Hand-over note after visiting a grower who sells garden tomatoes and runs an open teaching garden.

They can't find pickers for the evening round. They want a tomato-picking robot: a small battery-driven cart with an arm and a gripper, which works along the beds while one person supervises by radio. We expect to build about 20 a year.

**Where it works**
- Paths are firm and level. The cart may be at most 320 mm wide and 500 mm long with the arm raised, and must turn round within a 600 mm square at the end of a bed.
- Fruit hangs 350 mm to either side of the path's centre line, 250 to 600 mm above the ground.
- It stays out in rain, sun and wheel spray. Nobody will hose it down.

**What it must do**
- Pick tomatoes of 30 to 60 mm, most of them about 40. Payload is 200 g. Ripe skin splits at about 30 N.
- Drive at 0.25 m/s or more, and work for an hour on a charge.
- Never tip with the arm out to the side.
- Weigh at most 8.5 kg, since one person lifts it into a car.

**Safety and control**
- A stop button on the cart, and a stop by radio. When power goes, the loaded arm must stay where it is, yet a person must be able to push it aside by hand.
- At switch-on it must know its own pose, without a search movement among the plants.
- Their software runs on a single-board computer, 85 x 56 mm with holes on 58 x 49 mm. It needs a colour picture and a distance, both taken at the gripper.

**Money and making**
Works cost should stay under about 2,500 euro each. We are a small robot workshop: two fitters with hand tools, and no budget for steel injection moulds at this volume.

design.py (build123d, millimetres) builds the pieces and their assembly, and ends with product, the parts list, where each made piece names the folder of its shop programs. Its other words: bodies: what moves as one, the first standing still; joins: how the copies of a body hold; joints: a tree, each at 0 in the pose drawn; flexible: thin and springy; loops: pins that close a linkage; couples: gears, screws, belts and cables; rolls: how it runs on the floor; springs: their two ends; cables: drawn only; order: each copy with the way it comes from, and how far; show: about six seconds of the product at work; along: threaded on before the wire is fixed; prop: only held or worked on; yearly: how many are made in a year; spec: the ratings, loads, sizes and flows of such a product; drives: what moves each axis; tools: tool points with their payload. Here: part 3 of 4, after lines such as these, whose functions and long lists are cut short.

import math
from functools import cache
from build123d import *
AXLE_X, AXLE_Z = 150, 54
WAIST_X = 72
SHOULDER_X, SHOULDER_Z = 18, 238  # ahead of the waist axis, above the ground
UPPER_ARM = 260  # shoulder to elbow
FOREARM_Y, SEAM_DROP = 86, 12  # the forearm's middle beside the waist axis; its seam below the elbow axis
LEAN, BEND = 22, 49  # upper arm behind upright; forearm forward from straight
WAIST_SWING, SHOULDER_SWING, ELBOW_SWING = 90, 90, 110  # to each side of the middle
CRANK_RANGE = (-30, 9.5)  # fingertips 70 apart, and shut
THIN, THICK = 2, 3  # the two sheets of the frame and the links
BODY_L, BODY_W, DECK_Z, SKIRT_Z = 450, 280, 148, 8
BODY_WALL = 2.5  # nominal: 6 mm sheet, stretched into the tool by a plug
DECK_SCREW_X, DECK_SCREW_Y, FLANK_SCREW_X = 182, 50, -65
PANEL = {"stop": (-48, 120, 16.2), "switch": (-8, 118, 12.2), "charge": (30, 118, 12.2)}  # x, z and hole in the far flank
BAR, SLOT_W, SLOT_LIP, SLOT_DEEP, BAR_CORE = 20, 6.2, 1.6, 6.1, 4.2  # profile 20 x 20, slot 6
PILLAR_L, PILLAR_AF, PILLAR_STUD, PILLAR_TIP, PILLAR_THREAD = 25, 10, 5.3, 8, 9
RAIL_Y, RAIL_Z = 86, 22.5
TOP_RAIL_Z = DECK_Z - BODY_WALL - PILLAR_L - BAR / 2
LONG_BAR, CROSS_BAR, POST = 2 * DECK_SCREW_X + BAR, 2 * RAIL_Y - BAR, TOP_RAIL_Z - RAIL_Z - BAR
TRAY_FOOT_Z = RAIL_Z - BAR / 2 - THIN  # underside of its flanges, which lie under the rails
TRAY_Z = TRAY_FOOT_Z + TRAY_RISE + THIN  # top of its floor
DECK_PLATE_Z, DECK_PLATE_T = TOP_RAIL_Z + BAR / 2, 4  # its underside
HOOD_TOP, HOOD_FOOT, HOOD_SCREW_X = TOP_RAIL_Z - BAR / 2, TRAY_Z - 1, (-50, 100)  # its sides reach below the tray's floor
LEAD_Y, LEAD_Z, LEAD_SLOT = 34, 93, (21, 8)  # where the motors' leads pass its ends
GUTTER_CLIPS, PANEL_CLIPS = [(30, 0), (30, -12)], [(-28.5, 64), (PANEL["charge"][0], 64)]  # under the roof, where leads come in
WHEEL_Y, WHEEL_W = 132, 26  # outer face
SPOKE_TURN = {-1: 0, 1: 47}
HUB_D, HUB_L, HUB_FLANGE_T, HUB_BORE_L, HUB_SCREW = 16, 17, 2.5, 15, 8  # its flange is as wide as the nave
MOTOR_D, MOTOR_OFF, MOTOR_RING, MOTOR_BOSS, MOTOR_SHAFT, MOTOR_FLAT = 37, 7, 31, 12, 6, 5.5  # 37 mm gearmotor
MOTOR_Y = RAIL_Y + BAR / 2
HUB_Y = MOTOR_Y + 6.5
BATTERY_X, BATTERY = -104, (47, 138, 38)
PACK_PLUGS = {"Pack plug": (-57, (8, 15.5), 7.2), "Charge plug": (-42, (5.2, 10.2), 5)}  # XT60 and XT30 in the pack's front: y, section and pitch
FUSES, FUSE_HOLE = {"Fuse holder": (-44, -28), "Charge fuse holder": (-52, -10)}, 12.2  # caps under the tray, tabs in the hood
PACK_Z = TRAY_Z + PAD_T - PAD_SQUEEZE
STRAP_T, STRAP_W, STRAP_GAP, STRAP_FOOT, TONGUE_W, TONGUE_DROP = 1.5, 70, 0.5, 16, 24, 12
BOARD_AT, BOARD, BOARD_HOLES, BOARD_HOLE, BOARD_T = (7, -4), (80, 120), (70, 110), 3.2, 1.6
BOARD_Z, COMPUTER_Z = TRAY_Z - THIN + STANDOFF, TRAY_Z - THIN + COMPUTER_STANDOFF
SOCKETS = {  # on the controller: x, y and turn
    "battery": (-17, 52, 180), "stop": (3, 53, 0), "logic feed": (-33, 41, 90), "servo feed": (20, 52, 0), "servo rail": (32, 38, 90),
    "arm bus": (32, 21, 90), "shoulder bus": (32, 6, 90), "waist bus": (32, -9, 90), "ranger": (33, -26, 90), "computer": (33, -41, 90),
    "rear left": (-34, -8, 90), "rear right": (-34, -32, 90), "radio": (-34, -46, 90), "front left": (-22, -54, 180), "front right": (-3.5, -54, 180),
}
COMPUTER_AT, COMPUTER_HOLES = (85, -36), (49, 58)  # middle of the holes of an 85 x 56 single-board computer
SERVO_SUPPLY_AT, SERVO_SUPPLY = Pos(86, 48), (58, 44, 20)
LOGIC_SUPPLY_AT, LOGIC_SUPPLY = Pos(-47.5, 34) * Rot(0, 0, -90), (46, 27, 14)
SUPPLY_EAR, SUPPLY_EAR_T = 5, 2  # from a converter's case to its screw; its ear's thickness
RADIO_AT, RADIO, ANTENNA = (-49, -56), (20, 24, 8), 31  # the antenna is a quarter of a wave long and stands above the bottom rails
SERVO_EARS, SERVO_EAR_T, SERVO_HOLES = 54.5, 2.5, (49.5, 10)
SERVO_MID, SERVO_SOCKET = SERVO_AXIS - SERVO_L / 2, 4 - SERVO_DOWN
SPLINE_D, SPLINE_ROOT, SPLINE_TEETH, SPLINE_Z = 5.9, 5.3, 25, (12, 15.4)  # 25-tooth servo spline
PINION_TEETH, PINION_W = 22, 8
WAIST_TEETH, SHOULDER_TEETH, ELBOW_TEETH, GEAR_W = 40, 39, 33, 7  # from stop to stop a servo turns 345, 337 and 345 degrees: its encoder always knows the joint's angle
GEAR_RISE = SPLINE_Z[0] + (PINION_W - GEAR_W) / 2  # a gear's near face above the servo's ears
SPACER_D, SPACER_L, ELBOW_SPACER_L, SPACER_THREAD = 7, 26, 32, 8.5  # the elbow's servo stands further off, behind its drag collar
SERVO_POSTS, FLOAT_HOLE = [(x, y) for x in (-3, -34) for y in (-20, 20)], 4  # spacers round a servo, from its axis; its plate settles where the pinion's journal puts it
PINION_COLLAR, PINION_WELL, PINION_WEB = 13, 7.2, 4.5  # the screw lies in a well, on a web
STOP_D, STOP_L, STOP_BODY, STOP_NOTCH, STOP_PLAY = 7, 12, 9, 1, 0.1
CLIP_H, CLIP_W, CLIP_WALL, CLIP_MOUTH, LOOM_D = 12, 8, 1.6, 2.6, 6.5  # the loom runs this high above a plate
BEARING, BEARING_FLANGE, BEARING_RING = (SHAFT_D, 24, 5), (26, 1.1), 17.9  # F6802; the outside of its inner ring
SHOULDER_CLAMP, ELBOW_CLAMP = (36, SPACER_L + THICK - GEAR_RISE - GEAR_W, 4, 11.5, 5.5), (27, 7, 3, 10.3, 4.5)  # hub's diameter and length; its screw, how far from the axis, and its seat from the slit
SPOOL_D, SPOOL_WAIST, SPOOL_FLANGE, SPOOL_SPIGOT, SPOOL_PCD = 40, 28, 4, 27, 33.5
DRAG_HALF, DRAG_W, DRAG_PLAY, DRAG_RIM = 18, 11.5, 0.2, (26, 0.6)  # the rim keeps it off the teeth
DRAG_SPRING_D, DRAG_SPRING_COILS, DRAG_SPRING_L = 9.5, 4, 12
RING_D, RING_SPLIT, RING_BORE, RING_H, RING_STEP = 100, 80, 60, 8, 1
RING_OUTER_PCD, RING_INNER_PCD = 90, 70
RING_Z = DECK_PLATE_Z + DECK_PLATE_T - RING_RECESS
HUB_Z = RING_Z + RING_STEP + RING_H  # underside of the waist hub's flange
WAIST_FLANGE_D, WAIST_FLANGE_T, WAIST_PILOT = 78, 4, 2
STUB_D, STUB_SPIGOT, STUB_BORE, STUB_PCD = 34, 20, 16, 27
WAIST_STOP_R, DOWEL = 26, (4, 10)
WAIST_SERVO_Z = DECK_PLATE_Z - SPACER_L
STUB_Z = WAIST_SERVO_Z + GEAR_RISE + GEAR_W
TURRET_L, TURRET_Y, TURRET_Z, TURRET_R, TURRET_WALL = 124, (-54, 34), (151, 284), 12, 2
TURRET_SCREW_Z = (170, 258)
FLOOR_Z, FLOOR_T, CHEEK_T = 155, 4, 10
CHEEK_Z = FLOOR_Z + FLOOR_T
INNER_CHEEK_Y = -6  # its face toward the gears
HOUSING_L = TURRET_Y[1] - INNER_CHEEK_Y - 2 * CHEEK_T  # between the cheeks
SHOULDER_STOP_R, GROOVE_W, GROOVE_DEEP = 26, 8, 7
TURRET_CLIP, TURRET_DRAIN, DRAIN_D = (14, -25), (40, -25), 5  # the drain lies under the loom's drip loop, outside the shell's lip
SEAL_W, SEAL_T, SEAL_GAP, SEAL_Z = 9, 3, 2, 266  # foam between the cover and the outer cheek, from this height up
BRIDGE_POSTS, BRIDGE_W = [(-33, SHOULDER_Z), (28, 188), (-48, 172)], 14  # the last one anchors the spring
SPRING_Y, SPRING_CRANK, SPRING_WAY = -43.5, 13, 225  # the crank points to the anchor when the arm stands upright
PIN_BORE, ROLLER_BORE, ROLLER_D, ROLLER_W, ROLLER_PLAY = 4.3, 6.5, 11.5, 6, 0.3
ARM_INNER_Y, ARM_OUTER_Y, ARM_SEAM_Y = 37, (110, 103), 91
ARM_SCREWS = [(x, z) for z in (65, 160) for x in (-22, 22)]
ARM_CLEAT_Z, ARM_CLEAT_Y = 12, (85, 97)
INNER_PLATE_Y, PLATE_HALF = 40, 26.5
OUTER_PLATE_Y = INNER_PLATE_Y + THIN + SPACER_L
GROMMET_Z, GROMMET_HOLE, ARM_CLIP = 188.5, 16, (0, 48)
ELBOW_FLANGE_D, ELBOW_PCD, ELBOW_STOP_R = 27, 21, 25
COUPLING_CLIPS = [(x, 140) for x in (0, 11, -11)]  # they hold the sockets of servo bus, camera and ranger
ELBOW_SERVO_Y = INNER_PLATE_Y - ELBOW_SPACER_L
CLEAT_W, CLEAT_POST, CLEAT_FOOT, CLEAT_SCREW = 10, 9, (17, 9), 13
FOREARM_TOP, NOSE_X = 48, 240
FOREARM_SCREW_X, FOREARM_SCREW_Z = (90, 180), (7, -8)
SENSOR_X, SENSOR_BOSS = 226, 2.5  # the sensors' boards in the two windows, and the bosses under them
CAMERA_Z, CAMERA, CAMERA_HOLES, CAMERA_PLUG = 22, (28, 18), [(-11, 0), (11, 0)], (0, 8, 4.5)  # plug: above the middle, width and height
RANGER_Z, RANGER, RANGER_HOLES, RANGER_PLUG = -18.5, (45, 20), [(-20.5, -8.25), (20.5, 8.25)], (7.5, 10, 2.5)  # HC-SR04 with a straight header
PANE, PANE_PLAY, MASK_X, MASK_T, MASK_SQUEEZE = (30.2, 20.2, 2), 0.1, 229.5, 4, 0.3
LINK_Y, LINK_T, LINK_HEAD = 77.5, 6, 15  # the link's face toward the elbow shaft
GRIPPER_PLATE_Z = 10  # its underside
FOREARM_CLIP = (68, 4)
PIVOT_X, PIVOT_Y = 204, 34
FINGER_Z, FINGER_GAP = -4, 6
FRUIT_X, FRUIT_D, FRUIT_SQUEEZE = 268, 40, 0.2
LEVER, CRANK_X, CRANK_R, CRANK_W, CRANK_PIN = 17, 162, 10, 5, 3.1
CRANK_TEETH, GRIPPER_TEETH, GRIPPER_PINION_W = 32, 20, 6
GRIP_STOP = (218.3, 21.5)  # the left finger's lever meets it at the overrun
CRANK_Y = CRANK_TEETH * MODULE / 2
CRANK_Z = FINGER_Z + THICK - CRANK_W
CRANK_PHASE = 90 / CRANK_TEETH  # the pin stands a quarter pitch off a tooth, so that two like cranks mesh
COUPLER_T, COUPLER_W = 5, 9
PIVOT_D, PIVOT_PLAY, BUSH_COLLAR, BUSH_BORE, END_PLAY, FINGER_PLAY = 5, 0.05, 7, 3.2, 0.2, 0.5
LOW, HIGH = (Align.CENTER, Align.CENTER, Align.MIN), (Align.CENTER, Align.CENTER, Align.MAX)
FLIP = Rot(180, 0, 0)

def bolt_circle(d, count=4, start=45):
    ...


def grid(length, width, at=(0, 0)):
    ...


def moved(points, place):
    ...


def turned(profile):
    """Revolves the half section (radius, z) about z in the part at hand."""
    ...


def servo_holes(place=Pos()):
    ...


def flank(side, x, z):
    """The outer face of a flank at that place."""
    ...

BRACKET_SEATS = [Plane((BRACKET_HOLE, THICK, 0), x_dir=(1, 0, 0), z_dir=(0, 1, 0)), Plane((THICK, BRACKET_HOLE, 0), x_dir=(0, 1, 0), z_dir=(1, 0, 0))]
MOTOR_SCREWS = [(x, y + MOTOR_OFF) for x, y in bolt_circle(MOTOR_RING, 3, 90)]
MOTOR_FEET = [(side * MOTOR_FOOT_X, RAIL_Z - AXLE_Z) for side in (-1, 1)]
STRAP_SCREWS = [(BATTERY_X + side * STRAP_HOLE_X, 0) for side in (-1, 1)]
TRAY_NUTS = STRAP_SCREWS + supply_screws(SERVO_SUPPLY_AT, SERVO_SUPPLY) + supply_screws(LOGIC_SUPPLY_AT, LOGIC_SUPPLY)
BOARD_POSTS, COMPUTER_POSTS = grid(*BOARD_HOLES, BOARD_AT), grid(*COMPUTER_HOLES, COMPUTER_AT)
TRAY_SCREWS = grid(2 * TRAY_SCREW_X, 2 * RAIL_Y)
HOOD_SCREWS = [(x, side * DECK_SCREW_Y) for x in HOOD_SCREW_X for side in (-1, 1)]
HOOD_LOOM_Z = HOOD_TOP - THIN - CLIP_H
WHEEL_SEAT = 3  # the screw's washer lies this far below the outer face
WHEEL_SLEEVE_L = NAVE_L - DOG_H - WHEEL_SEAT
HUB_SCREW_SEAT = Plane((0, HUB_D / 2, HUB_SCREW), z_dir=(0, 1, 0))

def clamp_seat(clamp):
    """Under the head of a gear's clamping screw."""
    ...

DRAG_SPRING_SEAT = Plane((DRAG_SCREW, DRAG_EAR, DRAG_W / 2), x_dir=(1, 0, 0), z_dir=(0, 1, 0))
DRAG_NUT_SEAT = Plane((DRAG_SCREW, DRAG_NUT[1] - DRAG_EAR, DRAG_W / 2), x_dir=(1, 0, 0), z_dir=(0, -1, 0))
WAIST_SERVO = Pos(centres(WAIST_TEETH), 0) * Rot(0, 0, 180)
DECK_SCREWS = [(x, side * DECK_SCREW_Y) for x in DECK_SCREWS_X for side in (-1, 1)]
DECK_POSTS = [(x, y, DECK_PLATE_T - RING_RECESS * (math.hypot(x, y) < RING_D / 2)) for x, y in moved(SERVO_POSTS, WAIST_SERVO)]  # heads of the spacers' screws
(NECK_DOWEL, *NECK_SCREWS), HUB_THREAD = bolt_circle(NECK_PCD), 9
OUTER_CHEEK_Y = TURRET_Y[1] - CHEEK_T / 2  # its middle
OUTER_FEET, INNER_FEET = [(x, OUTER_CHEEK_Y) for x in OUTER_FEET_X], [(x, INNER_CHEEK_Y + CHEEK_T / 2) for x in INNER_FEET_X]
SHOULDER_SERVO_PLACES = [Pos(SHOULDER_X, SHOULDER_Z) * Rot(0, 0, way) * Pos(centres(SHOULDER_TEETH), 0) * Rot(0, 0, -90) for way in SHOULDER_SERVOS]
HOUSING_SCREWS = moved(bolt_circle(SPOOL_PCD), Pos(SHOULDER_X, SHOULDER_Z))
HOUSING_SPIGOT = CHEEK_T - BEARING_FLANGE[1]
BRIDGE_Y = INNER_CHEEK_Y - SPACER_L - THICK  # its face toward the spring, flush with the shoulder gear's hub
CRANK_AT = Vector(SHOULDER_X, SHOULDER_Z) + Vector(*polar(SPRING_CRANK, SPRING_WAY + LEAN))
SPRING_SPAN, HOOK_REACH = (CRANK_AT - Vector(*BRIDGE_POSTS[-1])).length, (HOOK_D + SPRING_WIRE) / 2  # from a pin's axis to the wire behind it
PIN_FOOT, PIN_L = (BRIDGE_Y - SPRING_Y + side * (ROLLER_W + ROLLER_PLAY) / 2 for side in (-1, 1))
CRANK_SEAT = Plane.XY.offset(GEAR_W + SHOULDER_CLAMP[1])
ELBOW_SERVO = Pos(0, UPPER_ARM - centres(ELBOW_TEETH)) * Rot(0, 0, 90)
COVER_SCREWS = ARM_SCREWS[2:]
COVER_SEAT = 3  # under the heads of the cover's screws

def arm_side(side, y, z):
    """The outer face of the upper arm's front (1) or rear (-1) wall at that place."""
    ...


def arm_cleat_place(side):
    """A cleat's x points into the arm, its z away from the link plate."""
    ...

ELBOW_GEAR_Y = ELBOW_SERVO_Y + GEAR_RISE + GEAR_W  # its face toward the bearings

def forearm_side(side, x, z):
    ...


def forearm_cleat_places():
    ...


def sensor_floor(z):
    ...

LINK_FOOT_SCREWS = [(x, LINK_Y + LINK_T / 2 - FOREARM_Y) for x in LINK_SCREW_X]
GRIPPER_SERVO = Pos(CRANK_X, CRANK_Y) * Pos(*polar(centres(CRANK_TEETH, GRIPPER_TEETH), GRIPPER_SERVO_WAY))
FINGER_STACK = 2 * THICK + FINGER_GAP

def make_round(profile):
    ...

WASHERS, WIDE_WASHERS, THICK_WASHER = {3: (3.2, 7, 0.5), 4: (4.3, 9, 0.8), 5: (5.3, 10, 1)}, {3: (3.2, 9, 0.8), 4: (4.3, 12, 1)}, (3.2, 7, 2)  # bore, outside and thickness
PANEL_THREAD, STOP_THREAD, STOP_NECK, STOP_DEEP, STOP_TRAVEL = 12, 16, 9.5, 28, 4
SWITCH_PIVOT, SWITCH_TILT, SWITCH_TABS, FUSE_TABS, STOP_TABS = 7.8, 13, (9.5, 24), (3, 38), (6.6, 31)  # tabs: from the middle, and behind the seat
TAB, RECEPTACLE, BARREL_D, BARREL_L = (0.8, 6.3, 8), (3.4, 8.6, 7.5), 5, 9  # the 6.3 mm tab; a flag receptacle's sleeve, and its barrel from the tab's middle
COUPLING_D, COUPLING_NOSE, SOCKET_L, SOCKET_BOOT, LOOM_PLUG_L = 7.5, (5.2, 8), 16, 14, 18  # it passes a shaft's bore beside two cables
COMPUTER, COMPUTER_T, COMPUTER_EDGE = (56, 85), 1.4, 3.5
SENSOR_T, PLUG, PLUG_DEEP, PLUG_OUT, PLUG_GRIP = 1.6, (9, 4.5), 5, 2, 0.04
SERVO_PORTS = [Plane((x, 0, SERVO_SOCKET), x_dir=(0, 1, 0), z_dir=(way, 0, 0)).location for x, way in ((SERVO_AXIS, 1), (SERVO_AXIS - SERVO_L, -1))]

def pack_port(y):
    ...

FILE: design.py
def make_charge_socket():
    with BuildPart() as socket:
        turned([(0, -14), (PANEL_THREAD / 2, -14), (PANEL_THREAD / 2, 0), (6.9, 0), (6.9, 1.5), (6.4, 2), (3.15, 2), (3.15, -8), (1.22, -8), (1.22, 1, 0.7), (0, 1)])
        with Locations((0, 0, -14)), GridLocations(0, 4, 1, 2):
            Box(2.2, 0.4, 4.5, align=HIGH)
    return socket.part


def make_socket_cap():
    return make_round([(0, 2), (1.5, 2), (1.5, -3), (3, -3), (3.65, -2), (3.65, 2), (7, 2), (7, 5, 1), (0, 5)])


def make_tomato():
    with BuildPart() as tomato:
        Sphere(FRUIT_D / 2)
    return tomato.part


# ================================================================ where everything sits, and the order of assembly
X, Y, Z = Vector(1, 0, 0), Vector(0, 1, 0), Vector(0, 0, 1)
SIDES = (-1, 1)
TURRET = Pos(WAIST_X, 0, 0)
ARM = TURRET * Pos(SHOULDER_X, 0, SHOULDER_Z) * Rot(0, -LEAN, 0)  # z runs to the elbow
ELBOW = ARM * Pos(0, 0, UPPER_ARM) * Rot(0, BEND, 0)
HAND = ELBOW * Pos(SEAM_DROP, FOREARM_Y, 0) * Rot(0, -90, 0)  # x runs to the fingers
PLACES, BODIES, JOINS, JOINTS, COUPLES, LOOPS, DRIVES, SPRINGS = {}, {"cart": []}, [], [], [], [], [], []


def at(point, z_dir, x_dir=None):
    return Plane(point, x_dir=x_dir, z_dir=z_dir).location


def upright(y):
    """A frame whose x and y are the parent's x and z; its z points to -y."""
    return Pos(0, y, 0) * Rot(90, 0, 0)


def spots(frame, points, z=0, turn=Pos()):
    return [frame * Pos(x, y, z) * turn for x, y in points]


def axis(place, way=Z):
    return (place * Pos(way)).position - place.position


def xyz(vector):
    return [round(v, 4) for v in Vector(vector)]


def fit(piece, body, *places):
    """Notes where copies of a piece sit and what they move with, and gives their names."""
    known = PLACES.setdefault(piece, [])
    names = [f"{piece}-{len(known) + k + 1}" for k in range(len(places))]
    known += places
    BODIES.setdefault(body, []).extend(names)
    return names


def place_of(copy):
    piece, number = copy.rsplit("-", 1)
    return PLACES[piece][int(number) - 1]


def put(copies, way=None, travel=40):
    """Steps of the order. With no way given, each copy comes down its own z axis."""
    ways = {}
    for copy in copies:
        ways.setdefault(tuple(xyz(way or axis(place_of(copy)))), []).append(copy)
    return [{"put": names, "from": list(way), "travel": travel} for way, names in ways.items()]


def unit(name, steps, way, travel):
    """Built aside, then fitted as one."""
    return [{"group": name, "steps": steps}, *put(["@" + name], way, travel)]


def screws(piece, body, places):
    return put(fit(piece, body, *places))


def screws_on_washers(d, length, body, places):
    return put(fit(f"Washer M{d}", body, *places), travel=12) + screws(f"Button screw M{d}x{length}", body, [place * Pos(0, 0, WASHERS[d][2]) for place in places])


def join(how, copies, *others):
    JOINS.extend([copy, other, how] for copy in copies for other in others)
    return copies


def hinge(name, on, moves, place, **more):
    JOINTS.append({"name": name, "type": "hinge", "on": on, "moves": moves, "at": xyz(place.position), "axis": xyz(axis(place)), **more})


def joint_axis(name):
    return Vector(next(joint["axis"] for joint in JOINTS if joint["name"] == name))


def slot_nuts(faces, way):
    """Hammer nuts under these points of the bars' faces, slid in from the bars' ends. A leaf spring keeps each where it is set; it isn't drawn"""
    return put(fit("Slot nut", "cart", *[face * Pos(0, 0, -SLOT_LIP) for face in faces]), way, LONG_BAR)


PINIONS = {  # servo, pinion, teeth, thickness under the washer, and the washer and its thickness
    "Joint": ("Joint servo", "Pinion", PINION_TEETH, PINION_WEB, "Thick washer M3", THICK_WASHER[2]),
    "Shoulder": ("Brushless servo", "Pinion", PINION_TEETH, PINION_WEB, "Thick washer M3", THICK_WASHER[2]),
    "Elbow": ("Brushless servo", "Elbow pinion", PINION_TEETH, PINION_WEB, "Thick washer M3", THICK_WASHER[2]),
    "Gripper": ("Gripper servo", "Gripper pinion", GRIPPER_TEETH, GRIPPER_PINION_W, "Wide washer M3", WIDE_WASHERS[3][2]),
}


def meshed(pinion, gear, teeth, pinion_teeth):
    """The pinion's place, turned until its teeth stand in the gear's gaps."""
    bearing = lambda a, b: math.degrees(math.atan2((p := (a.inverse() * b).position).Y, p.X))
    sense = axis(pinion).dot(axis(gear))
    return pinion * Rot(0, 0, bearing(pinion, gear) + (180 + sense * bearing(gear, pinion) * teeth) / pinion_teeth)


def servo_drive(name, kind, body, place, joint, gear, teeth, ports):
    """A servo, geared to the joint. Gives its case and output, the steps that screw it on and plug it, and those that fit its pinion."""
    servo, piece, pinion_teeth, web, washer, washer_t = PINIONS[kind]
    spin = meshed(place, place_of(gear), teeth, pinion_teeth)
    case, output = fit(servo, body, place), fit(f"{servo} output", name, spin)
    pinion, top = fit(piece, name, spin * Pos(0, 0, SPLINE_Z[0])), spin * Pos(0, 0, SPLINE_Z[0] + web)
    hinge(name, body, name, place)
    COUPLES.append({"follows": name, "drive": joint, "ratio": -round(axis(place).dot(joint_axis(joint))) * teeth / pinion_teeth, "between": [*pinion, gear]})
    plugs = put(join("press", fit("Servo plug", body, *[place * SERVO_PORTS[k] for k in ports]), *case), travel=PLUG_DEEP + 1)  # a friction lock, pulled by hand
    fixed = put(case + output, axis(place), 50) + screws_on_washers(3, 6, body, spots(place, servo_holes(), SERVO_EAR_T)) + plugs
    return case + output, fixed, put(pinion, travel=20) + put(fit(washer, name, top), travel=20) + put(fit("Button screw M3x8", name, top * Pos(0, 0, washer_t)), travel=25)


def journal_bush(body, drive, plate, gap=SPACER_L):
    """Pressed into the plate that faces the servo."""
    return put(join("press", fit("Journal bush", body, drive * Pos(0, 0, gap) * FLIP), *plate), travel=10)


def bearings(spool, still, turning, seats):
    """Both rings of each ball bearing, the outer one pressed into the spool."""
    rings = [join("press", fit("Bearing F6802 outer", still, seat), spool) + fit("Bearing F6802 inner", turning, seat * Pos(0, 0, BEARING_FLANGE[1] - BEARING[2])) for seat in seats]
    return [step for pair in rings for step in put(pair, travel=15)]


def clamped(gear, shaft, body, clamp, length):
    """A gear goes on its shaft, and its screw is tightened."""
    join("clamp", gear, *shaft)
    return put(gear, -Y) + screws(f"Cap screw M{clamp[2]}x{length}", body, [place_of(*gear) * clamp_seat(clamp).location])


def drag_collar(joint, body, place, gear):
    """It goes on ahead of the gear, with its screw slack. Before the joint's cover goes on, the screw is drawn up until the joint slips at the torque that its spring is listed with."""
    collar, seat = fit("Drag collar", body, place), place * DRAG_SPRING_SEAT.location
    spring, end = fit(f"{joint.title()} drag spring", body, seat), seat * Pos(0, 0, DRAG_SPRING_L)
    SPRINGS.append({"copy": spring[0], "from": [body, xyz(seat.position)], "to": [body, xyz(end.position)]})
    next(known for known in JOINTS if known["name"] == joint)["holds_by"] = collar + gear
    steps = put(collar) + put(join("glue", fit("Locknut M3", body, place * DRAG_NUT_SEAT.location), *collar), travel=10) + put(spring, travel=20)
    steps += put(fit("Wide washer M3", body, end), travel=10) + screws("Button screw M3x30", body, [end * Pos(0, 0, WIDE_WASHERS[3][2])])
    return unit(f"{joint} drag", steps, axis(place), 40)


def flags(place, size, turns):
    """The places of the receptacles on two tabs."""
    return [place * Pos(side * size[0], 0, -size[1] - TAB[2] / 2) * FLIP * Rot(0, 0, turn) for side, turn in zip(SIDES, turns)]


def receptacles(places, part):
    return put(join("press", fit("Receptacle", "cart", *places), *part), travel=10)  # pushed on and pulled by hand


def stop_sleeve(body, place):
    return put(fit("Stop sleeve", body, place)) + screws_on_washers(3, 16, body, [place * Pos(0, 0, STOP_L)])


def loom_clip(body, place, plate):
    """The loom runs along the place's y."""
    return put(fit("Loom clip", body, place)) + screws("Tapping screw 2.9", body, [place * Pos(0, 0, -plate) * FLIP])


def servo_on_plate(name, body, place, steps):
    """Puts a servo on its plate, and the plate on its four spacers once the journal has found its bush."""
    steps = put(fit("Servo plate", body, place * Pos(0, 0, -THICK))) + steps
    return unit(f"{name} drive", steps, -axis(place), 50) + screws_on_washers(3, 10, body, spots(place, SERVO_POSTS, -THICK, FLIP))


# ---------------------------------------------------------------- cart
WHEELS = {f"{end} {side} wheel": (sx, sy) for end, sx in (("rear", -1), ("front", 1)) for side, sy in (("right", -1), ("left", 1))}
AXLES = {name: at((sx * AXLE_X, sy * MOTOR_Y, AXLE_Z), sy * Y, -sy * X) for name, (sx, sy) in WHEELS.items()}
CORNERS = [(sx, sy) for sx in SIDES for sy in SIDES]
BAR_END_X = DECK_SCREW_X - BAR / 2
BRACKETS = {  # the corner that each fills, and its two legs
    "floor": [((sx * BAR_END_X, sy * CROSS_BAR / 2, RAIL_Z), -sx * X, -sy * Y) for sx, sy in CORNERS],
    "foot": [((sx * DECK_SCREW_X, sy * (DECK_SCREW_Y + BAR / 2), RAIL_Z + BAR / 2), sy * Y, Z) for sx, sy in CORNERS],
    "head": [((sx * BAR_END_X, sy * DECK_SCREW_Y, TOP_RAIL_Z - BAR / 2), -Z, -sx * X) for sx, sy in CORNERS],
}
BRACKET_PLACES = {kind: [at(corner, a.cross(b), a) for corner, a, b in legs] for kind, legs in BRACKETS.items()}
DECK_PILLARS = spots(Pos(), grid(2 * DECK_SCREW_X, 2 * DECK_SCREW_Y), DECK_PLATE_Z)
FLANK_PILLARS = [at((FLANK_SCREW_X, side * MOTOR_Y, RAIL_Z), side * Y, X) for side in SIDES]


def bracket_faces(kind, leg):
    return [place * BRACKET_SEATS[leg].location * Pos(0, 0, -THICK) for place in BRACKET_PLACES[kind]]


def brackets(kind):
    steps = []
    for place in BRACKET_PLACES[kind]:
        steps += put(fit("Corner bracket", "cart", place), axis(place, X + Y).normalized(), 15)
    return steps + put(fit("Button screw M5x8", "cart", *[place * seat.location for place in BRACKET_PLACES[kind] for seat in BRACKET_SEATS]), travel=12)


def lower_frame():
    long_faces = bracket_faces("floor", 0) + spots(Pos(), TRAY_SCREWS, RAIL_Z - BAR / 2, FLIP) + FLANK_PILLARS + [p for axle in AXLES.values() for p in spots(axle, MOTOR_FEET)]
    steps = []
    for side in SIDES:
        steps += put(fit("Long bar", "cart", at((0, side * RAIL_Y, RAIL_Z), X, Y)), side * Y)
        if side < 0:
            steps += put(fit("Cross bar", "cart", *[at((sx * DECK_SCREW_X, 0, RAIL_Z), Y, X) for sx in SIDES]), Y)
            steps += slot_nuts(bracket_faces("floor", 1) + bracket_faces("foot", 0), Y)
    steps += slot_nuts(long_faces, X) + brackets("floor")
    steps += put(fit("Post", "cart", *spots(Pos(), grid(2 * DECK_SCREW_X, 2 * DECK_SCREW_Y), (RAIL_Z + TOP_RAIL_Z) / 2)))
    return steps + slot_nuts(bracket_faces("foot", 1) + bracket_faces("head", 0), Z) + brackets("foot")


PACK = Pos(BATTERY_X, 0, PACK_Z)
FUSE_PLACES = {name: Pos(x, y, TRAY_Z - THIN) * FLIP for name, (x, y) in FUSES.items()}
FUSE_FLAGS = {name: flags(place, FUSE_TABS, (180, 0)) for name, place in FUSE_PLACES.items()}  # from the pack, and on to the panel


def electrics():
    """The tray goes in last, from below. Its leads are plugged while it lies under the cart, with every socket and tab in view; the pack's plug is the last."""
    under = Pos(0, 0, TRAY_Z - THIN)
    tray = fit("Floor tray", "cart", Pos(0, 0, TRAY_FOOT_Z))
    steps = put(tray)
    for piece, places in (("Clinch nut M3", spots(under, TRAY_NUTS, 0, FLIP)), ("Standoff M3", spots(under, BOARD_POSTS)), ("Standoff M2.5", spots(under, COMPUTER_POSTS))):
        steps += put(join("press", fit(piece, "cart", *places), *tray), -Z, 20)  # self-clinching: the sheet flows into a groove of each
    holders = {name: fit(name, "cart", place) for name, place in FUSE_PLACES.items()}
    steps += put(sum(holders.values(), []), travel=50) + put(fit("Panel nut", "cart", *spots(Pos(), FUSES.values(), TRAY_Z)), travel=50)
    steps += put(join("glue", fit("Battery pad", "cart", Pos(BATTERY_X, 0, TRAY_Z)), *tray))
    steps += put(join("glue", fit("Radio receiver", "cart", Pos(*RADIO_AT, TRAY_Z)), *tray))  # on double-sided tape
    for piece, place, z in (("Battery", PACK, 0), ("Battery strap", Pos(BATTERY_X, 0), TRAY_Z), ("Controller board", Pos(*BOARD_AT), BOARD_Z),
                            ("Computer", Pos(*COMPUTER_AT), COMPUTER_Z), ("Servo converter", SERVO_SUPPLY_AT, TRAY_Z), ("Logic converter", LOGIC_SUPPLY_AT, TRAY_Z)):
        steps += put(fit(piece, "cart", place * Pos(0, 0, z)), travel=50)
    heads = spots(Pos(), STRAP_SCREWS, TRAY_Z + STRAP_T) + spots(Pos(), TRAY_NUTS[2:], TRAY_Z + SUPPLY_EAR_T) + spots(Pos(), BOARD_POSTS, BOARD_Z + BOARD_T)
    steps += screws("Button screw M3x6", "cart", heads) + screws("Button screw M2.5x6", "cart", spots(Pos(), COMPUTER_POSTS, COMPUTER_Z + COMPUTER_T))
    steps += [step for name, holder in holders.items() for step in receptacles(FUSE_FLAGS[name], holder)]
    for name, (y, *_) in reversed(PACK_PLUGS.items()):
        steps += put(join("press", fit(name, "cart", PACK * pack_port(y)), "Battery-1"), travel=PLUG_DEEP + 1)  # pulled by hand
    return unit("tray", steps, -Z, 80) + screws_on_washers(5, 8, "cart", spots(Pos(), TRAY_SCREWS, TRAY_FOOT_Z, FLIP))

def top_frame():
    steps = put(fit("Long bar", "cart", *[at((0, side * DECK_SCREW_Y, TOP_RAIL_Z), X, Y) for side in SIDES]), Z)
    return steps + slot_nuts(bracket_faces("head", 1) + DECK_PILLARS + spots(TURRET, DECK_SCREWS, DECK_PLATE_Z) + spots(Pos(), HOOD_SCREWS, HOOD_TOP, FLIP), X) + brackets("head")


def splash_hood():
    """The leads of arm, panel and motors are drawn through its slots while it lies under the cart. Once it is up, they are drawn in and pressed into its clips, so that no slack stays outside."""
    clips = spots(Pos(), GUTTER_CLIPS, HOOD_TOP - THIN, FLIP * Rot(0, 0, 90)) + spots(Pos(), PANEL_CLIPS, HOOD_TOP - THIN, FLIP)
    steps = put(fit("Splash hood", "cart", Pos())) + [step for clip in clips for step in loom_clip("cart", clip, THIN)]
    return unit("hood", steps, -Z, 100) + screws_on_washers(5, 8, "cart", spots(Pos(), HOOD_SCREWS, HOOD_TOP - THIN, FLIP))


def wheel(name):
    axle = AXLES[name]
    out, spin = axis(axle), axle * Rot(0, 0, SPOKE_TURN[WHEELS[name][0]])
    hub, face = spin * Pos(0, 0, HUB_Y - MOTOR_Y), spin * Pos(0, 0, WHEEL_Y - MOTOR_Y)
    motor = fit("Wheel motor", "cart", axle * Rot(0, 0, 180)) + fit("Wheel motor shaft", name, spin)
    hinge(name, "cart", name, at(axle.position, Y))
    DRIVES.append({"joint": name, "by": motor, "rated": 0.9, "peak": 1.7, "speed": 330})  # at the pack's 11.1 V and the bridges' 2.1 A
    steps = [*put(fit("Motor plate", "cart", axle)), *put(motor, -out), *screws_on_washers(3, 6, "cart", spots(axle, MOTOR_SCREWS, THICK)), *put(fit("Wheel hub", name, hub))]
    steps += screws("Set screw M4x5", name, [hub * HUB_SCREW_SEAT.location * Pos(0, 0, MOTOR_FLAT - MOTOR_SHAFT / 2 + 5 - HUB_D / 2)])
    steps = unit(f"{name} motor", steps, out, 90) + screws("Button screw M5x8", "cart", spots(axle, MOTOR_FEET, THICK))
    rim, seat = fit("Wheel", name, face), face * Pos(0, 0, -WHEEL_SEAT)
    bonded = put(join("glue", fit("Tyre", name, face * Pos(0, 0, -WHEEL_W)), *rim), -out) + put(join("glue", fit("Wheel sleeve", name, seat * Pos(0, 0, -WHEEL_SLEEVE_L)), *rim), travel=15)
    steps += unit(name, put(rim) + bonded, out, 40) + put(fit("Wide washer M4", name, seat), travel=12)
    return steps + screws("Button screw M4x12", name, [seat * Pos(0, 0, WIDE_WASHERS[4][2])])


PANEL_PLACES = {name: flank(1, x, z).location for name, (x, z, _) in PANEL.items()}
SWITCH = PANEL_PLACES["switch"] * Pos(0, 0, -BODY_WALL) * Rot(0, 0, -90)  # it is thrown up and down; like the stop button, it stays inside the arches' width
SWITCH_FLAGS = flags(SWITCH, SWITCH_TABS, (0, 0))


def body_shell():
    """The panel is wired on the bench, and the shell is lowered with its leads."""
    stop, out, behind = PANEL_PLACES["stop"], axis(SWITCH), Pos(0, 0, -BODY_WALL) * FLIP
    button = fit("Stop button", "cart", stop) + fit("Stop button head", "stop button", stop)
    switch = fit("Main switch", "cart", SWITCH) + fit("Main switch lever", "switch lever", SWITCH * Pos(0, 0, SWITCH_PIVOT) * Rot(0, -SWITCH_TILT, 0))
    JOINTS.append({"name": "stop button", "type": "slide", "on": "cart", "moves": "stop button", "at": xyz(stop.position), "axis": xyz(-out), "range": [0, STOP_TRAVEL], "holds_by": button})  # it latches, and a twist frees it
    hinge("main switch", "cart", "switch lever", SWITCH * Pos(0, 0, SWITCH_PIVOT) * Rot(-90, 0, 0), range=[0, 2 * SWITCH_TILT], holds_by=switch)
    steps = [*put(fit("Body shell", "cart", Pos())), *put(button), *put(fit("Stop button nut", "cart", stop * behind), travel=15), *put(fit("Stop button contacts", "cart", stop), -out, 15)]
    lever = axis(place_of(switch[1]))
    steps += [{"put": switch, "path": [xyz(-12.3 * out), xyz(-25 * lever)]}, {"put": fit("Panel nut", "cart", PANEL_PLACES["switch"]), "path": [xyz(9.8 * out), xyz(25 * lever)]}]
    steps += receptacles(SWITCH_FLAGS, switch[:1])
    charge = fit("Charge socket", "cart", PANEL_PLACES["charge"])
    steps += put(charge + join("press", fit("Charge socket cap", "cart", PANEL_PLACES["charge"]), *charge), travel=50)  # a rubber plug, pulled by hand
    steps += put(fit("Panel nut", "cart", PANEL_PLACES["charge"] * behind), travel=50)
    heads = spots(Pos(), grid(2 * DECK_SCREW_X, 2 * DECK_SCREW_Y), DECK_Z) + [pillar * Pos(0, 0, PILLAR_L + BODY_WALL + 0.2) for pillar in FLANK_PILLARS]
    return put(fit("Shell pillar", "cart", *DECK_PILLARS, *FLANK_PILLARS), travel=15) + unit("body", steps, Z, 160) + screws("Button screw M4x10", "cart", heads)


# ---------------------------------------------------------------- arm
WAIST_DRIVE = TURRET * Pos(0, 0, WAIST_SERVO_Z) * WAIST_SERVO
SHOULDER_DRIVES = [TURRET * upright(INNER_CHEEK_Y) * place for place in SHOULDER_SERVO_PLACES]
ELBOW_DRIVE = ARM * upright(ELBOW_SERVO_Y) * ELBOW_SERVO * FLIP
GRIPPER_DRIVE = HAND * GRIPPER_SERVO * Pos(0, 0, GRIPPER_PLATE_Z) * FLIP
SPRING_POSTS = [(TURRET * Pos(x, SPRING_Y, z)).position for x, z, *_ in (BRIDGE_POSTS[-1], CRANK_AT)]
SPRING_LINE = (SPRING_POSTS[1] - SPRING_POSTS[0]).normalized()


def waist():
    hinge("waist", "cart", "turret", TURRET * Pos(0, 0, RING_Z), range=[-WAIST_SWING, WAIST_SWING])
    plate = fit("Deck plate", "cart", TURRET * Pos(0, 0, DECK_PLATE_Z))
    steps = put(plate) + journal_bush("cart", WAIST_DRIVE, plate) + put(fit("Link spacer", "cart", *spots(WAIST_DRIVE, SERVO_POSTS)), -Z)
    steps += screws("Countersunk screw M3x10", "cart", [TURRET * Pos(x, y, DECK_PLATE_Z + z) for x, y, z in DECK_POSTS])
    steps += put(fit("Slewing ring outer", "cart", TURRET * Pos(0, 0, RING_Z)) + fit("Slewing ring inner", "turret", TURRET * Pos(0, 0, RING_Z + RING_STEP)))
    steps += screws("Cap screw M4x10", "cart", spots(TURRET, bolt_circle(RING_OUTER_PCD), DECK_PLATE_Z, FLIP))
    hub = fit("Waist hub", "turret", TURRET * Pos(0, 0, HUB_Z))
    dowel = join("press", fit("Dowel", "turret", TURRET * Pos(*NECK_DOWEL, CHEEK_Z - DOWEL[1])), *hub)  # clocks the turret
    steps += unit("waist hub", put(hub) + put(dowel, travel=15) + stop_sleeve("turret", TURRET * Pos(-WAIST_STOP_R, 0, HUB_Z - WAIST_PILOT) * FLIP), Z, 40)
    steps += screws("Cap screw M4x10", "turret", spots(TURRET, bolt_circle(RING_INNER_PCD), HUB_Z + WAIST_FLANGE_T))
    gear = fit("Waist gear", "turret", TURRET * Pos(0, 0, STUB_Z - GEAR_W))
    steps += put(gear, -Z) + screws("Button screw M3x12", "turret", spots(TURRET, bolt_circle(STUB_PCD), STUB_Z - GEAR_W, FLIP))
    motor, fixed, geared = servo_drive("waist pinion", "Joint", "cart", WAIST_DRIVE, "waist", *gear, WAIST_TEETH, [0])
    DRIVES.append({"joint": "waist", "by": motor, "rated": 2.2, "peak": 6.7, "speed": 45})
    steps += servo_on_plate("waist", "cart", WAIST_DRIVE, fixed + geared)
    return unit("waist", steps, Z, 70) + screws_on_washers(5, 10, "cart", spots(TURRET, DECK_SCREWS, DECK_PLATE_Z + DECK_PLATE_T))


def turret_frame():
    """The cheeks are drawn up on the housing first, and only then screwed to the floor."""
    body, face = "turret", TURRET * upright(INNER_CHEEK_Y)  # its z points to the gears
    housing = fit("Shoulder housing", body, face * Pos(SHOULDER_X, SHOULDER_Z, -CHEEK_T) * FLIP)
    seats = [place_of(*housing) * Pos(0, 0, -HOUSING_SPIGOT) * FLIP, place_of(*housing) * Pos(0, 0, HOUSING_L + HOUSING_SPIGOT)]
    steps = put(fit("Inner cheek", body, face * Pos(0, 0, -CHEEK_T))) + put(fit("Bridge post", body, *spots(face, BRIDGE_POSTS)))
    steps += screws_on_washers(4, 10, body, spots(face, BRIDGE_POSTS, -CHEEK_T, FLIP))
    steps += unit("shoulder housing", put(housing) + bearings(*housing, body, "upper arm", seats), Y, 20) + put(fit("Outer cheek", body, TURRET * upright(TURRET_Y[1])), Y)
    steps += screws("Cap screw M3x35", body, spots(face, HOUSING_SCREWS))
    steps += unit("turret floor", put(fit("Turret floor", body, TURRET * Pos(0, 0, FLOOR_Z))) + loom_clip(body, TURRET * Pos(*TURRET_CLIP, CHEEK_Z) * Rot(0, 0, 90), FLOOR_T), -Z, 30)
    steps += screws("Countersunk screw M4x12", body, spots(TURRET, INNER_FEET, FLOOR_Z, FLIP)) + screws("Button screw M4x12", body, spots(TURRET, OUTER_FEET, FLOOR_Z, FLIP))
    return unit("turret frame", steps, Z, 20) + screws("Cap screw M4x10", body, spots(TURRET, NECK_SCREWS, CHEEK_Z))


def turret():
    """The servos' screws are tightened last, beside the bridge, when its bushes have centred the pinions."""
    hinge("shoulder", "turret", "upper arm", ARM * Rot(-90, 0, 0), range=[LEAN - SHOULDER_SWING, LEAN + SHOULDER_SWING])
    steps, face = turret_frame(), TURRET * upright(BRIDGE_Y)
    gear = fit("Shoulder gear", "upper arm", ARM * upright(INNER_CHEEK_Y - GEAR_RISE) * Rot(0, 0, SPRING_WAY))
    drives = [servo_drive(f"shoulder pinion {k + 1}", "Shoulder", "turret", place, "shoulder", *gear, SHOULDER_TEETH, [[0, 1], [1]][k]) for k, place in enumerate(SHOULDER_DRIVES)]
    DRIVES.append({"joint": "shoulder", "by": drives[1][0], "rated": 6.3, "peak": 13, "speed": 45})  # both servos together give this, though one is named; the peak at their limit of 2.5 A each
    shaft = fit("Shoulder shaft", "upper arm", ARM * upright(INNER_PLATE_Y) * Rot(0, 0, SPRING_WAY + 90) * FLIP)
    steps += drives[0][1] + drives[1][1] + drag_collar("shoulder", "turret", TURRET * upright(INNER_CHEEK_Y) * Pos(SHOULDER_X, SHOULDER_Z, DRAG_PLAY) * Rot(0, 0, 90), gear)
    steps += put(shaft, travel=90) + clamped(gear, shaft, "upper arm", SHOULDER_CLAMP, 12) + drives[0][2] + drives[1][2]
    bridge = fit("Pinion bridge", "turret", face * Pos(0, 0, -THICK))
    steps += unit("bridge", put(bridge) + [step for drive in SHOULDER_DRIVES for step in journal_bush("turret", drive, bridge)], -Y, 20)
    steps += screws_on_washers(4, 10, "turret", spots(face, BRIDGE_POSTS[:-1]))
    for body, place in (("turret", face * Pos(*BRIDGE_POSTS[-1])), ("upper arm", place_of(*gear) * CRANK_SEAT.location * Pos(SPRING_CRANK, 0))):
        steps += put(fit("Spring pin", body, place)) + put(fit("Spring roller", body, place * Pos(0, 0, PIN_FOOT + ROLLER_PLAY / 2)), travel=15)
        steps += screws_on_washers(4, 20, body, [place * Pos(0, 0, PIN_L)])
    return steps


def balance_spring():
    """It is hooked on with the arm upright, where it pulls least."""
    SPRINGS.append({"copy": "Balance spring-1", "from": ["turret", xyz(SPRING_POSTS[0])], "to": ["upper arm", xyz(SPRING_POSTS[1])]})
    return put(fit("Balance spring", "turret", at(SPRING_POSTS[0] - SPRING_LINE * HOOK_REACH, SPRING_LINE, Y.cross(SPRING_LINE))), -Y)


COUPLINGS = spots(ARM * upright(OUTER_PLATE_Y + THIN + CLIP_H), COUPLING_CLIPS, 0, Rot(90, 0, 0) * Pos(0, 0, CLIP_W / 2))  # their z runs to the shoulder


def upper_arm():
    """The arm's own three leads are laid on the bench, before its shell: from their sockets through both grommets, to the elbow's servo and out through the elbow shaft."""
    hinge("elbow", "upper arm", "forearm", ELBOW * Rot(-90, 0, 0), range=[-BEND - ELBOW_SWING, -BEND + ELBOW_SWING])
    body, elbow_screws = "upper arm", moved(bolt_circle(SPOOL_PCD), Pos(0, UPPER_ARM))
    inner, outer = (ARM * upright(y + THIN) for y in (INNER_PLATE_Y, OUTER_PLATE_Y))  # their z points to the turret
    plate = fit("Link plate", body, inner)
    steps = put(plate) + journal_bush(body, ELBOW_DRIVE, plate, ELBOW_SPACER_L) + put(fit("Stop pin", body, inner * Pos(0, SHOULDER_STOP_R) * FLIP)) + put(fit("Grommet", body, inner * Pos(0, GROMMET_Z)))
    steps += put(fit("Elbow spacer", body, *spots(ELBOW_DRIVE, SERVO_POSTS)), -Y) + screws("Button screw M3x8", body, spots(ELBOW_DRIVE, SERVO_POSTS, ELBOW_SPACER_L + THIN))
    spools = fit("Joint spool", body, *spots(outer, [(0, 0), (0, UPPER_ARM)], THIN))
    steps += put(spools + fit("Link spacer", body, *spots(outer, ARM_SCREWS, THIN)), Y)
    cleats = [ARM * arm_cleat_place(side) for side in SIDES]
    far = put(fit("Link plate", body, outer)) + put(fit("Grommet", body, outer * Pos(0, GROMMET_Z))) + put(fit("Arm cleat", body, *cleats)) + loom_clip(body, outer * Pos(*ARM_CLIP) * FLIP, THIN)
    for point, place in zip(COUPLING_CLIPS, COUPLINGS):
        far += loom_clip(body, outer * Pos(*point) * FLIP, THIN)
        far += put(join("snap", fit("Loom socket", body, place), f"Loom clip-{len(PLACES['Loom clip'])}"), travel=SOCKET_BOOT + 1)  # the clip's ring springs over the rib
    steps += unit("outer plate", far + screws("Tapping screw 2.9", body, [cleat * Pos(CLEAT_SCREW, 0, -THIN) * FLIP for cleat in cleats]), Y, 20)
    steps += screws("Button screw M3x8", body, spots(outer, ARM_SCREWS[:2], 0, FLIP)) + screws("Cap screw M3x35", body, spots(inner, elbow_screws, THIN))
    steps += put(fit("Nut M3", body, *spots(outer, elbow_screws, 0, FLIP)), travel=10)
    steps += bearings(spools[1], body, "forearm", [inner * Pos(0, UPPER_ARM, THIN), outer * Pos(0, UPPER_ARM) * FLIP])
    shaft, gear = fit("Elbow shaft", "forearm", ELBOW * upright(LINK_Y) * FLIP), fit("Elbow gear", "forearm", ELBOW * upright(ELBOW_GEAR_Y) * Rot(0, 0, -90))
    steps += drag_collar("elbow", body, inner * Pos(0, UPPER_ARM, THIN + DRAG_PLAY), gear) + put(shaft, travel=70) + clamped(gear, shaft, "forearm", ELBOW_CLAMP, 10)
    motor, fixed, geared = servo_drive("elbow pinion", "Elbow", body, ELBOW_DRIVE, "elbow", *gear, ELBOW_TEETH, [0, 1])
    DRIVES.append({"joint": "elbow", "by": motor, "rated": 2.7, "peak": 5.5, "speed": 60})  # the peak at the servo's limit of 2.5 A
    steps += servo_on_plate("elbow", body, ELBOW_DRIVE, fixed + geared)
    steps += put(fit("Arm shell", body, ARM), -Y, 120) + screws("Button screw M3x12", body, spots(ARM * upright(ARM_INNER_Y), ARM_SCREWS))
    steps += screws("Tapping screw 2.9", body, [ARM * arm_side(side, ARM_CLEAT_Y[0], ARM_CLEAT_Z).location for side in SIDES])
    return unit("upper arm", steps, Y, 30) + screws("Cap screw M3x35", body, spots(outer, bolt_circle(SPOOL_PCD), 0, FLIP))


def bolted(screw, body, head, grip, washer=True):
    """A screw from above, through the grip, with its locknut."""
    under = head * Pos(0, 0, -grip) * FLIP
    steps = screws(screw, body, [head]) + (put(fit("Washer M3", body, under), travel=15) if washer else [])
    return steps + put(fit("Locknut M3", body, under * Pos(0, 0, WASHERS[3][2] * washer)), travel=15)


def jaw(side):
    """A toothed crank, its link and its finger."""
    name = "left" if side > 0 else "right"
    crank, link, finger = (f"{name} {part}" for part in ("crank", "link", "finger"))
    axle, pivot = HAND * Pos(CRANK_X, side * CRANK_Y), HAND * Pos(PIVOT_X, side * PIVOT_Y)
    pin, lever = axle * Pos(0, side * CRANK_R), pivot * Pos(0, -side * LEVER)
    floor, up = FINGER_Z + THICK, axis(HAND)
    hinge("grip" if side > 0 else crank, "forearm", crank, axle * Pos(0, 0, CRANK_Z), **({"range": list(CRANK_RANGE)} if side > 0 else {}))
    hinge(link, crank, link, pin * Pos(0, 0, floor))
    hinge(finger, "forearm", finger, pivot * Pos(0, 0, floor))
    LOOPS.append({"between": [link, finger], "at": xyz((lever * Pos(0, 0, floor + FINGER_GAP / 2)).position), "axis": xyz(up)})
    layer = lambda z, thick: pivot * (Pos(0, 0, z) if side > 0 else Pos(0, 0, z + thick) * FLIP)
    plates = fit("Finger plate", finger, layer(FINGER_Z, THICK), layer(floor + FINGER_GAP, THICK))
    steps = put(plates[:1], up) + put(join("glue", fit("Finger pad", finger, layer(floor, FINGER_GAP)), *plates) + fit("Link sleeve", finger, lever * Pos(0, 0, floor)), up)
    steps += put(fit("Gripper link", link, at((pin * Pos(0, 0, floor + (FINGER_GAP - COUPLER_T) / 2)).position, up, lever.position - pin.position))) + put(plates[1:], up)
    steps += bolted("Button screw M3x18", finger, lever * Pos(0, 0, FINGER_Z + FINGER_STACK), FINGER_STACK, washer=False)
    steps += put(fit("Link sleeve", crank, pin * Pos(0, 0, floor))) + put(fit("Crank", crank, axle * Pos(0, 0, CRANK_Z) * Rot(0, 0, side * 90 - CRANK_PHASE)), -up)
    steps += put(fit("Washer M3", crank, pin * Pos(0, 0, floor + FINGER_GAP)))
    steps += bolted("Button screw M3x18", crank, pin * Pos(0, 0, floor + FINGER_GAP + WASHERS[3][2]), WASHERS[3][2] + FINGER_GAP + CRANK_W)
    bushes = [("Crank bush", axle, CRANK_Z - END_PLAY / 2), ("Finger bush", pivot, FINGER_Z - FINGER_PLAY / 2)]
    steps = unit(f"{name} jaw", steps + [step for bush, place, z in bushes for step in put(fit(bush, "forearm", place * Pos(0, 0, z)))], -up, 30)
    top = GRIPPER_PLATE_Z + THICK
    return steps + [step for _, place, z in bushes for step in bolted("Button screw M3x25", "forearm", place * Pos(0, 0, top), top - z)]


def forearm():
    """The cranks and the gripper's servo are pushed into mesh on a strip of 0.05 foil before their screws are tightened."""
    body, up, top = "forearm", axis(HAND), GRIPPER_PLATE_Z + THICK
    link, cleats = HAND * Pos(0, 0, SEAM_DROP) * upright(LINK_Y + LINK_T - FOREARM_Y), [HAND * place for place in forearm_cleat_places()]
    steps = put(fit("Gripper plate", body, HAND * Pos(0, 0, GRIPPER_PLATE_Z))) + put(fit("Forearm cleat", body, *cleats))
    steps += screws("Tapping screw 2.9", body, [cleat * Pos(CLEAT_SCREW, 0, -THICK) * FLIP for cleat in cleats])
    strut = fit("Forearm link", body, link)
    steps += put(strut, up) + screws("Button screw M3x8", body, spots(HAND, LINK_FOOT_SCREWS, GRIPPER_PLATE_Z, FLIP)) + put(join("glue", fit("Loom bush", body, link), *strut), Y, 10)
    steps += stop_sleeve(body, link * Pos(ELBOW_STOP_R, 0, LINK_T)) + loom_clip(body, HAND * Pos(*FOREARM_CLIP, top) * Rot(0, 0, 90), THICK)
    jaws = jaw(1) + jaw(-1)
    COUPLES.append({"follows": "right crank", "drive": "grip", "ratio": -1, "between": ["Crank-2", "Crank-1"]})
    motor, fixed, geared = servo_drive("gripper pinion", "Gripper", body, GRIPPER_DRIVE, "grip", "Crank-1", CRANK_TEETH, [1])
    DRIVES.append({"joint": "grip", "by": motor, "rated": 0.5, "peak": 1.5, "speed": 60})
    steps += fixed + jaws + geared + stop_sleeve(body, HAND * Pos(*GRIP_STOP, GRIPPER_PLATE_Z) * FLIP)
    steps = unit("gripper", steps, Y, 30) + screws("Cap screw M3x10", body, spots(link, bolt_circle(ELBOW_PCD), 0, FLIP))
    halves = (("top", "Camera", CAMERA_Z, CAMERA_HOLES, 2.2, "Camera pane", NOSE_X - PANE[2], up), ("bottom", "Ranger", RANGER_Z, RANGER_HOLES, 1.6, "Ranger mask", MASK_X, -up))
    for (half, sensor, z, points, screw, seal, seal_x, way), screw_z in zip(halves, FOREARM_SCREW_Z):
        floor, skin = HAND * sensor_floor(z).location, fit(f"Forearm {half}", body, HAND)
        shell = put(skin) + put(fit(sensor, body, floor)) + screws(f"Tapping screw {screw}", body, spots(floor, points, SENSOR_T))
        shell += put(join("glue", fit(seal, body, floor * Pos(0, 0, seal_x - SENSOR_X)), *skin))
        steps += unit(f"forearm {half}", shell, way, 60) + screws("Tapping screw 2.9", body, [HAND * forearm_side(side, x, screw_z).location for x in FOREARM_SCREW_X for side in SIDES])
    return steps


def covers():
    """The three leads from the cart are first drawn up through waist hub and shoulder shaft, and plugged."""
    steps = [step for k, place in enumerate(COUPLINGS, 1) for step in put(join("press", fit("Loom plug", "upper arm", place * Pos(0, 0, SOCKET_L)), f"Loom socket-{k}"), travel=COUPLING_NOSE[1] + 2)]
    steps += put(fit("Arm cover", "upper arm", ARM), Y) + screws("Button screw M3x12", "upper arm", spots(ARM * upright(OUTER_PLATE_Y + THIN + COVER_SEAT), COVER_SCREWS, 0, FLIP))
    steps += screws("Tapping screw 2.9", "upper arm", [ARM * arm_side(side, ARM_CLEAT_Y[1], ARM_CLEAT_Z).location for side in SIDES])
    steps += put(join("glue", fit("Cheek seal", "turret", TURRET * upright(OUTER_CHEEK_Y + SEAL_W / 2)), "Outer cheek-1"), Z, 20) + put(fit("Turret cover", "turret", TURRET), -Y, 100)
    return steps + screws("Button screw M3x8", "turret", [TURRET * at((side * TURRET_L / 2, OUTER_CHEEK_Y, z), side * X) for side in SIDES for z in TURRET_SCREW_Z])


FRUIT, FRUIT_DROP = HAND * Pos(FRUIT_X, 0, FINGER_Z + FINGER_STACK / 2), 60


def fruit():
    JOINTS.append({"name": "fruit", "type": "slide", "on": "forearm", "moves": "fruit", "at": xyz(FRUIT.position), "axis": xyz(-axis(HAND)), "range": [0, FRUIT_DROP], "loose": True})
    return put(fit("Tomato", "fruit", FRUIT), -axis(HAND))


# Gears, rollers and pivots are greased; the teeth at shoulder and elbow get a dry film, since the drag collars beside them run dry. A screw in a metal thread without a locknut gets medium threadlocker.
# The screws of the ASA body shell and of the logic converter's ABS case get a dry nylon patch (DIN 267-28) in its place, since liquid threadlocker cracks these plastics.
# The frame is squared on a flat table, and the pillars and the deck plate are set from the shell's drill jig before their screws are tightened.
# Service: the fuses' caps lie under the tray. The tray (four screws) opens the way to battery, boards and plugs, the hood (four more) to the waist servo. The shoulder's and the gripper's servos
# and the loom's couplings lie under their covers; the elbow's servo lies under the arm shell, which comes off once the arm is unplugged and has left its flange.
# A wheel comes off with the cart on blocks: one screw, then 3 mm outward, 35 down, and top first out through its arch.
ORDER = lower_frame() + top_frame() + [step for name in WHEELS for step in wheel(name)] + waist() + body_shell()
ORDER += turret() + upper_arm() + forearm() + balance_spring() + covers() + splash_hood() + electrics() + fruit()


# ================================================================ cables
# The arm's loom is parted at three couplings under the arm cover, each with a key of its own. The leads below them are drawn up from the tray one by one, coupling first, and come out the same way.
# A braided sleeve, not drawn, guards them in the bores. The loom hangs in a drip loop in the arm's open foot, in the turret and in the hood's gutter.
# Leads between tray and cart have a loop of 150 mm inside the hood, behind its clips, so that the tray can be laid under the cart.
# Each ends in a keyed plug or a 6.3 mm receptacle; these loops and the plugs on the boards are left out
CORE, BEND_RADII, LOOM_R = 3, 3.2, 1.75  # the usual diameter; bend radius in diameters; from the loom's middle to each of its three cables
LOOM_Y = (-45.5, OUTER_PLATE_Y + THIN + CLIP_H, -21.5, 101, LINK_Y + LINK_T + 4)  # behind the shoulder gear, along the arm, behind the elbow servo, out of the elbow shaft, through the head's slot
LOOM_X, LOOM_Z, SOCKET_Z = 50, CHEEK_Z + CLIP_H, BOARD_Z + BOARD_T + 8  # down the turret's front, clear of the spring
FOOT_DRIP = [(LOOM_Y[1], 62), (LOOM_Y[1], 40), (98, 18), (98, -24), (75, -24), (75, 0)]  # y and z in the upper arm
TURRET_DRIP = [(LOOM_X, CHEEK_Z + 4), (34, CHEEK_Z + 4), (23, LOOM_Z), (0, LOOM_Z)]  # x and z in the turret
GUTTER_DRIP = [(WAIST_X, 72.5), (55, 72.5), (43, HOOD_LOOM_Z)]  # x and z
BUS_TURN_X, LEAD_TURN_X = 8, 15  # behind the gutter's clips, where the arm bus and the other leads turn to their sockets
PANEL_DRIP = [(88, 100), (88, 78.5), (70, HOOD_LOOM_Z), (50, HOOD_LOOM_Z)]  # y and z, down the hood's side and up into it
MOTOR_WAYS = {(-1, -1): [(-60, -LEAD_Y)], (-1, 1): [(-60, LEAD_Y)], (1, -1): [(100, -LEAD_Y)], (1, 1): [(10, LEAD_Y)]}  # straight through the hood's ends


def on(body, frame, *points):
    return [(body, (frame * Pos(*point)).position) for point in points]


def cart(*points):
    return on("cart", Pos(), *points)


def socket(name, level, aside=0):
    """Up from a plug on the controller to the level."""
    x, y = BOARD_AT[0] + SOCKETS[name][0] + aside, BOARD_AT[1] + SOCKETS[name][1]
    return cart((x, y, SOCKET_Z), (x, y, level))


def port(body, drive, number, run):
    """Straight into a servo's plug."""
    return on(body, drive * SERVO_PORTS[number], (0, 0, PLUG_OUT + run), (0, 0, PLUG_OUT))


def beside(path, offset):
    """The way of a cable that keeps this offset from the loom's middle line."""
    legs = [(b - a).normalized() for (_, a), (_, b) in zip(path, path[1:])]
    out = []
    for (body, point), before, after in zip(path, legs[:1] + legs, legs + legs[-1:]):
        mitre = (before + after).normalized()
        out.append((body, point + offset - before * (offset.dot(mitre) / before.dot(mitre))))
        offset -= mitre * (2 * offset.dot(mitre))
    return out


def cable(d, colour, corners):
    """A cable along straight legs, with its corners rounded."""
    legs = [(b - a).normalized() for (_, a), (_, b) in zip(corners, corners[1:])]
    through = [(*corners[0], legs[0])]
    for (body, point), before, after in zip(corners[1:], legs, legs[1:]):
        trim = BEND_RADII * d * math.tan(math.radians(before.get_angle(after)) / 2)
        through += [(body, point - before * trim, before), (body, point + after * trim, after)] if trim > 0.1 else [(body, point, after)]
    return {"d": d, "finish": f"{colour} rubber", "through": [[body, xyz(point), xyz(way)] for body, point, way in through + [(*corners[-1], legs[-1])]]}


def loom(number):
    """One of the arm's three leads: its way from the hood to its plug, from its socket to the bulge, and on from there to the forearm."""
    offset, coupling = axis(ARM * Rot(0, 120 * number, 0)) * LOOM_R, COUPLINGS[number]
    grommets = on("upper arm", ARM, (0, INNER_PLATE_Y, GROMMET_Z))
    down = on("upper arm", ARM, (0, LOOM_Y[1], GROMMET_Z), *[(0, y, z) for y, z in FOOT_DRIP])
    down += on("turret", TURRET, (SHOULDER_X, LOOM_Y[0], SHOULDER_Z), (LOOM_X, LOOM_Y[0], SHOULDER_Z + 10), *[(x, TURRET_CLIP[1], z) for x, z in TURRET_DRIP], (0, 0, LOOM_Z))
    down = beside(grommets + down + cart(*[(x, 0, z) for x, z in GUTTER_DRIP], (LEAD_TURN_X if number else BUS_TURN_X, 0, HOOD_LOOM_Z)), offset)
    behind = LOOM_Y[2] if number else ELBOW_SERVO_Y + SERVO_SOCKET
    up = on("upper arm", ARM, (0, behind, GROMMET_Z), (0, behind, UPPER_ARM)) + on("forearm", ELBOW, (0, LOOM_Y[3], 0), (0, LOOM_Y[4], 27)) + on("forearm", HAND, (40, 1.5, SEAM_DROP))
    up += on("forearm", HAND * Pos(*FOREARM_CLIP, GRIPPER_PLATE_Z + THICK + CLIP_H), (-10, 0, 0), (10, 0, 0))
    plug, boot = (on("upper arm", coupling, (0, 0, z), (0, 0, z + run)) for z, run in ((SOCKET_L + LOOM_PLUG_L, 8), (-SOCKET_BOOT, -8)))
    return down[:1:-1] + plug[::-1], boot + down[1:2], beside(grommets + up, offset)[1:]
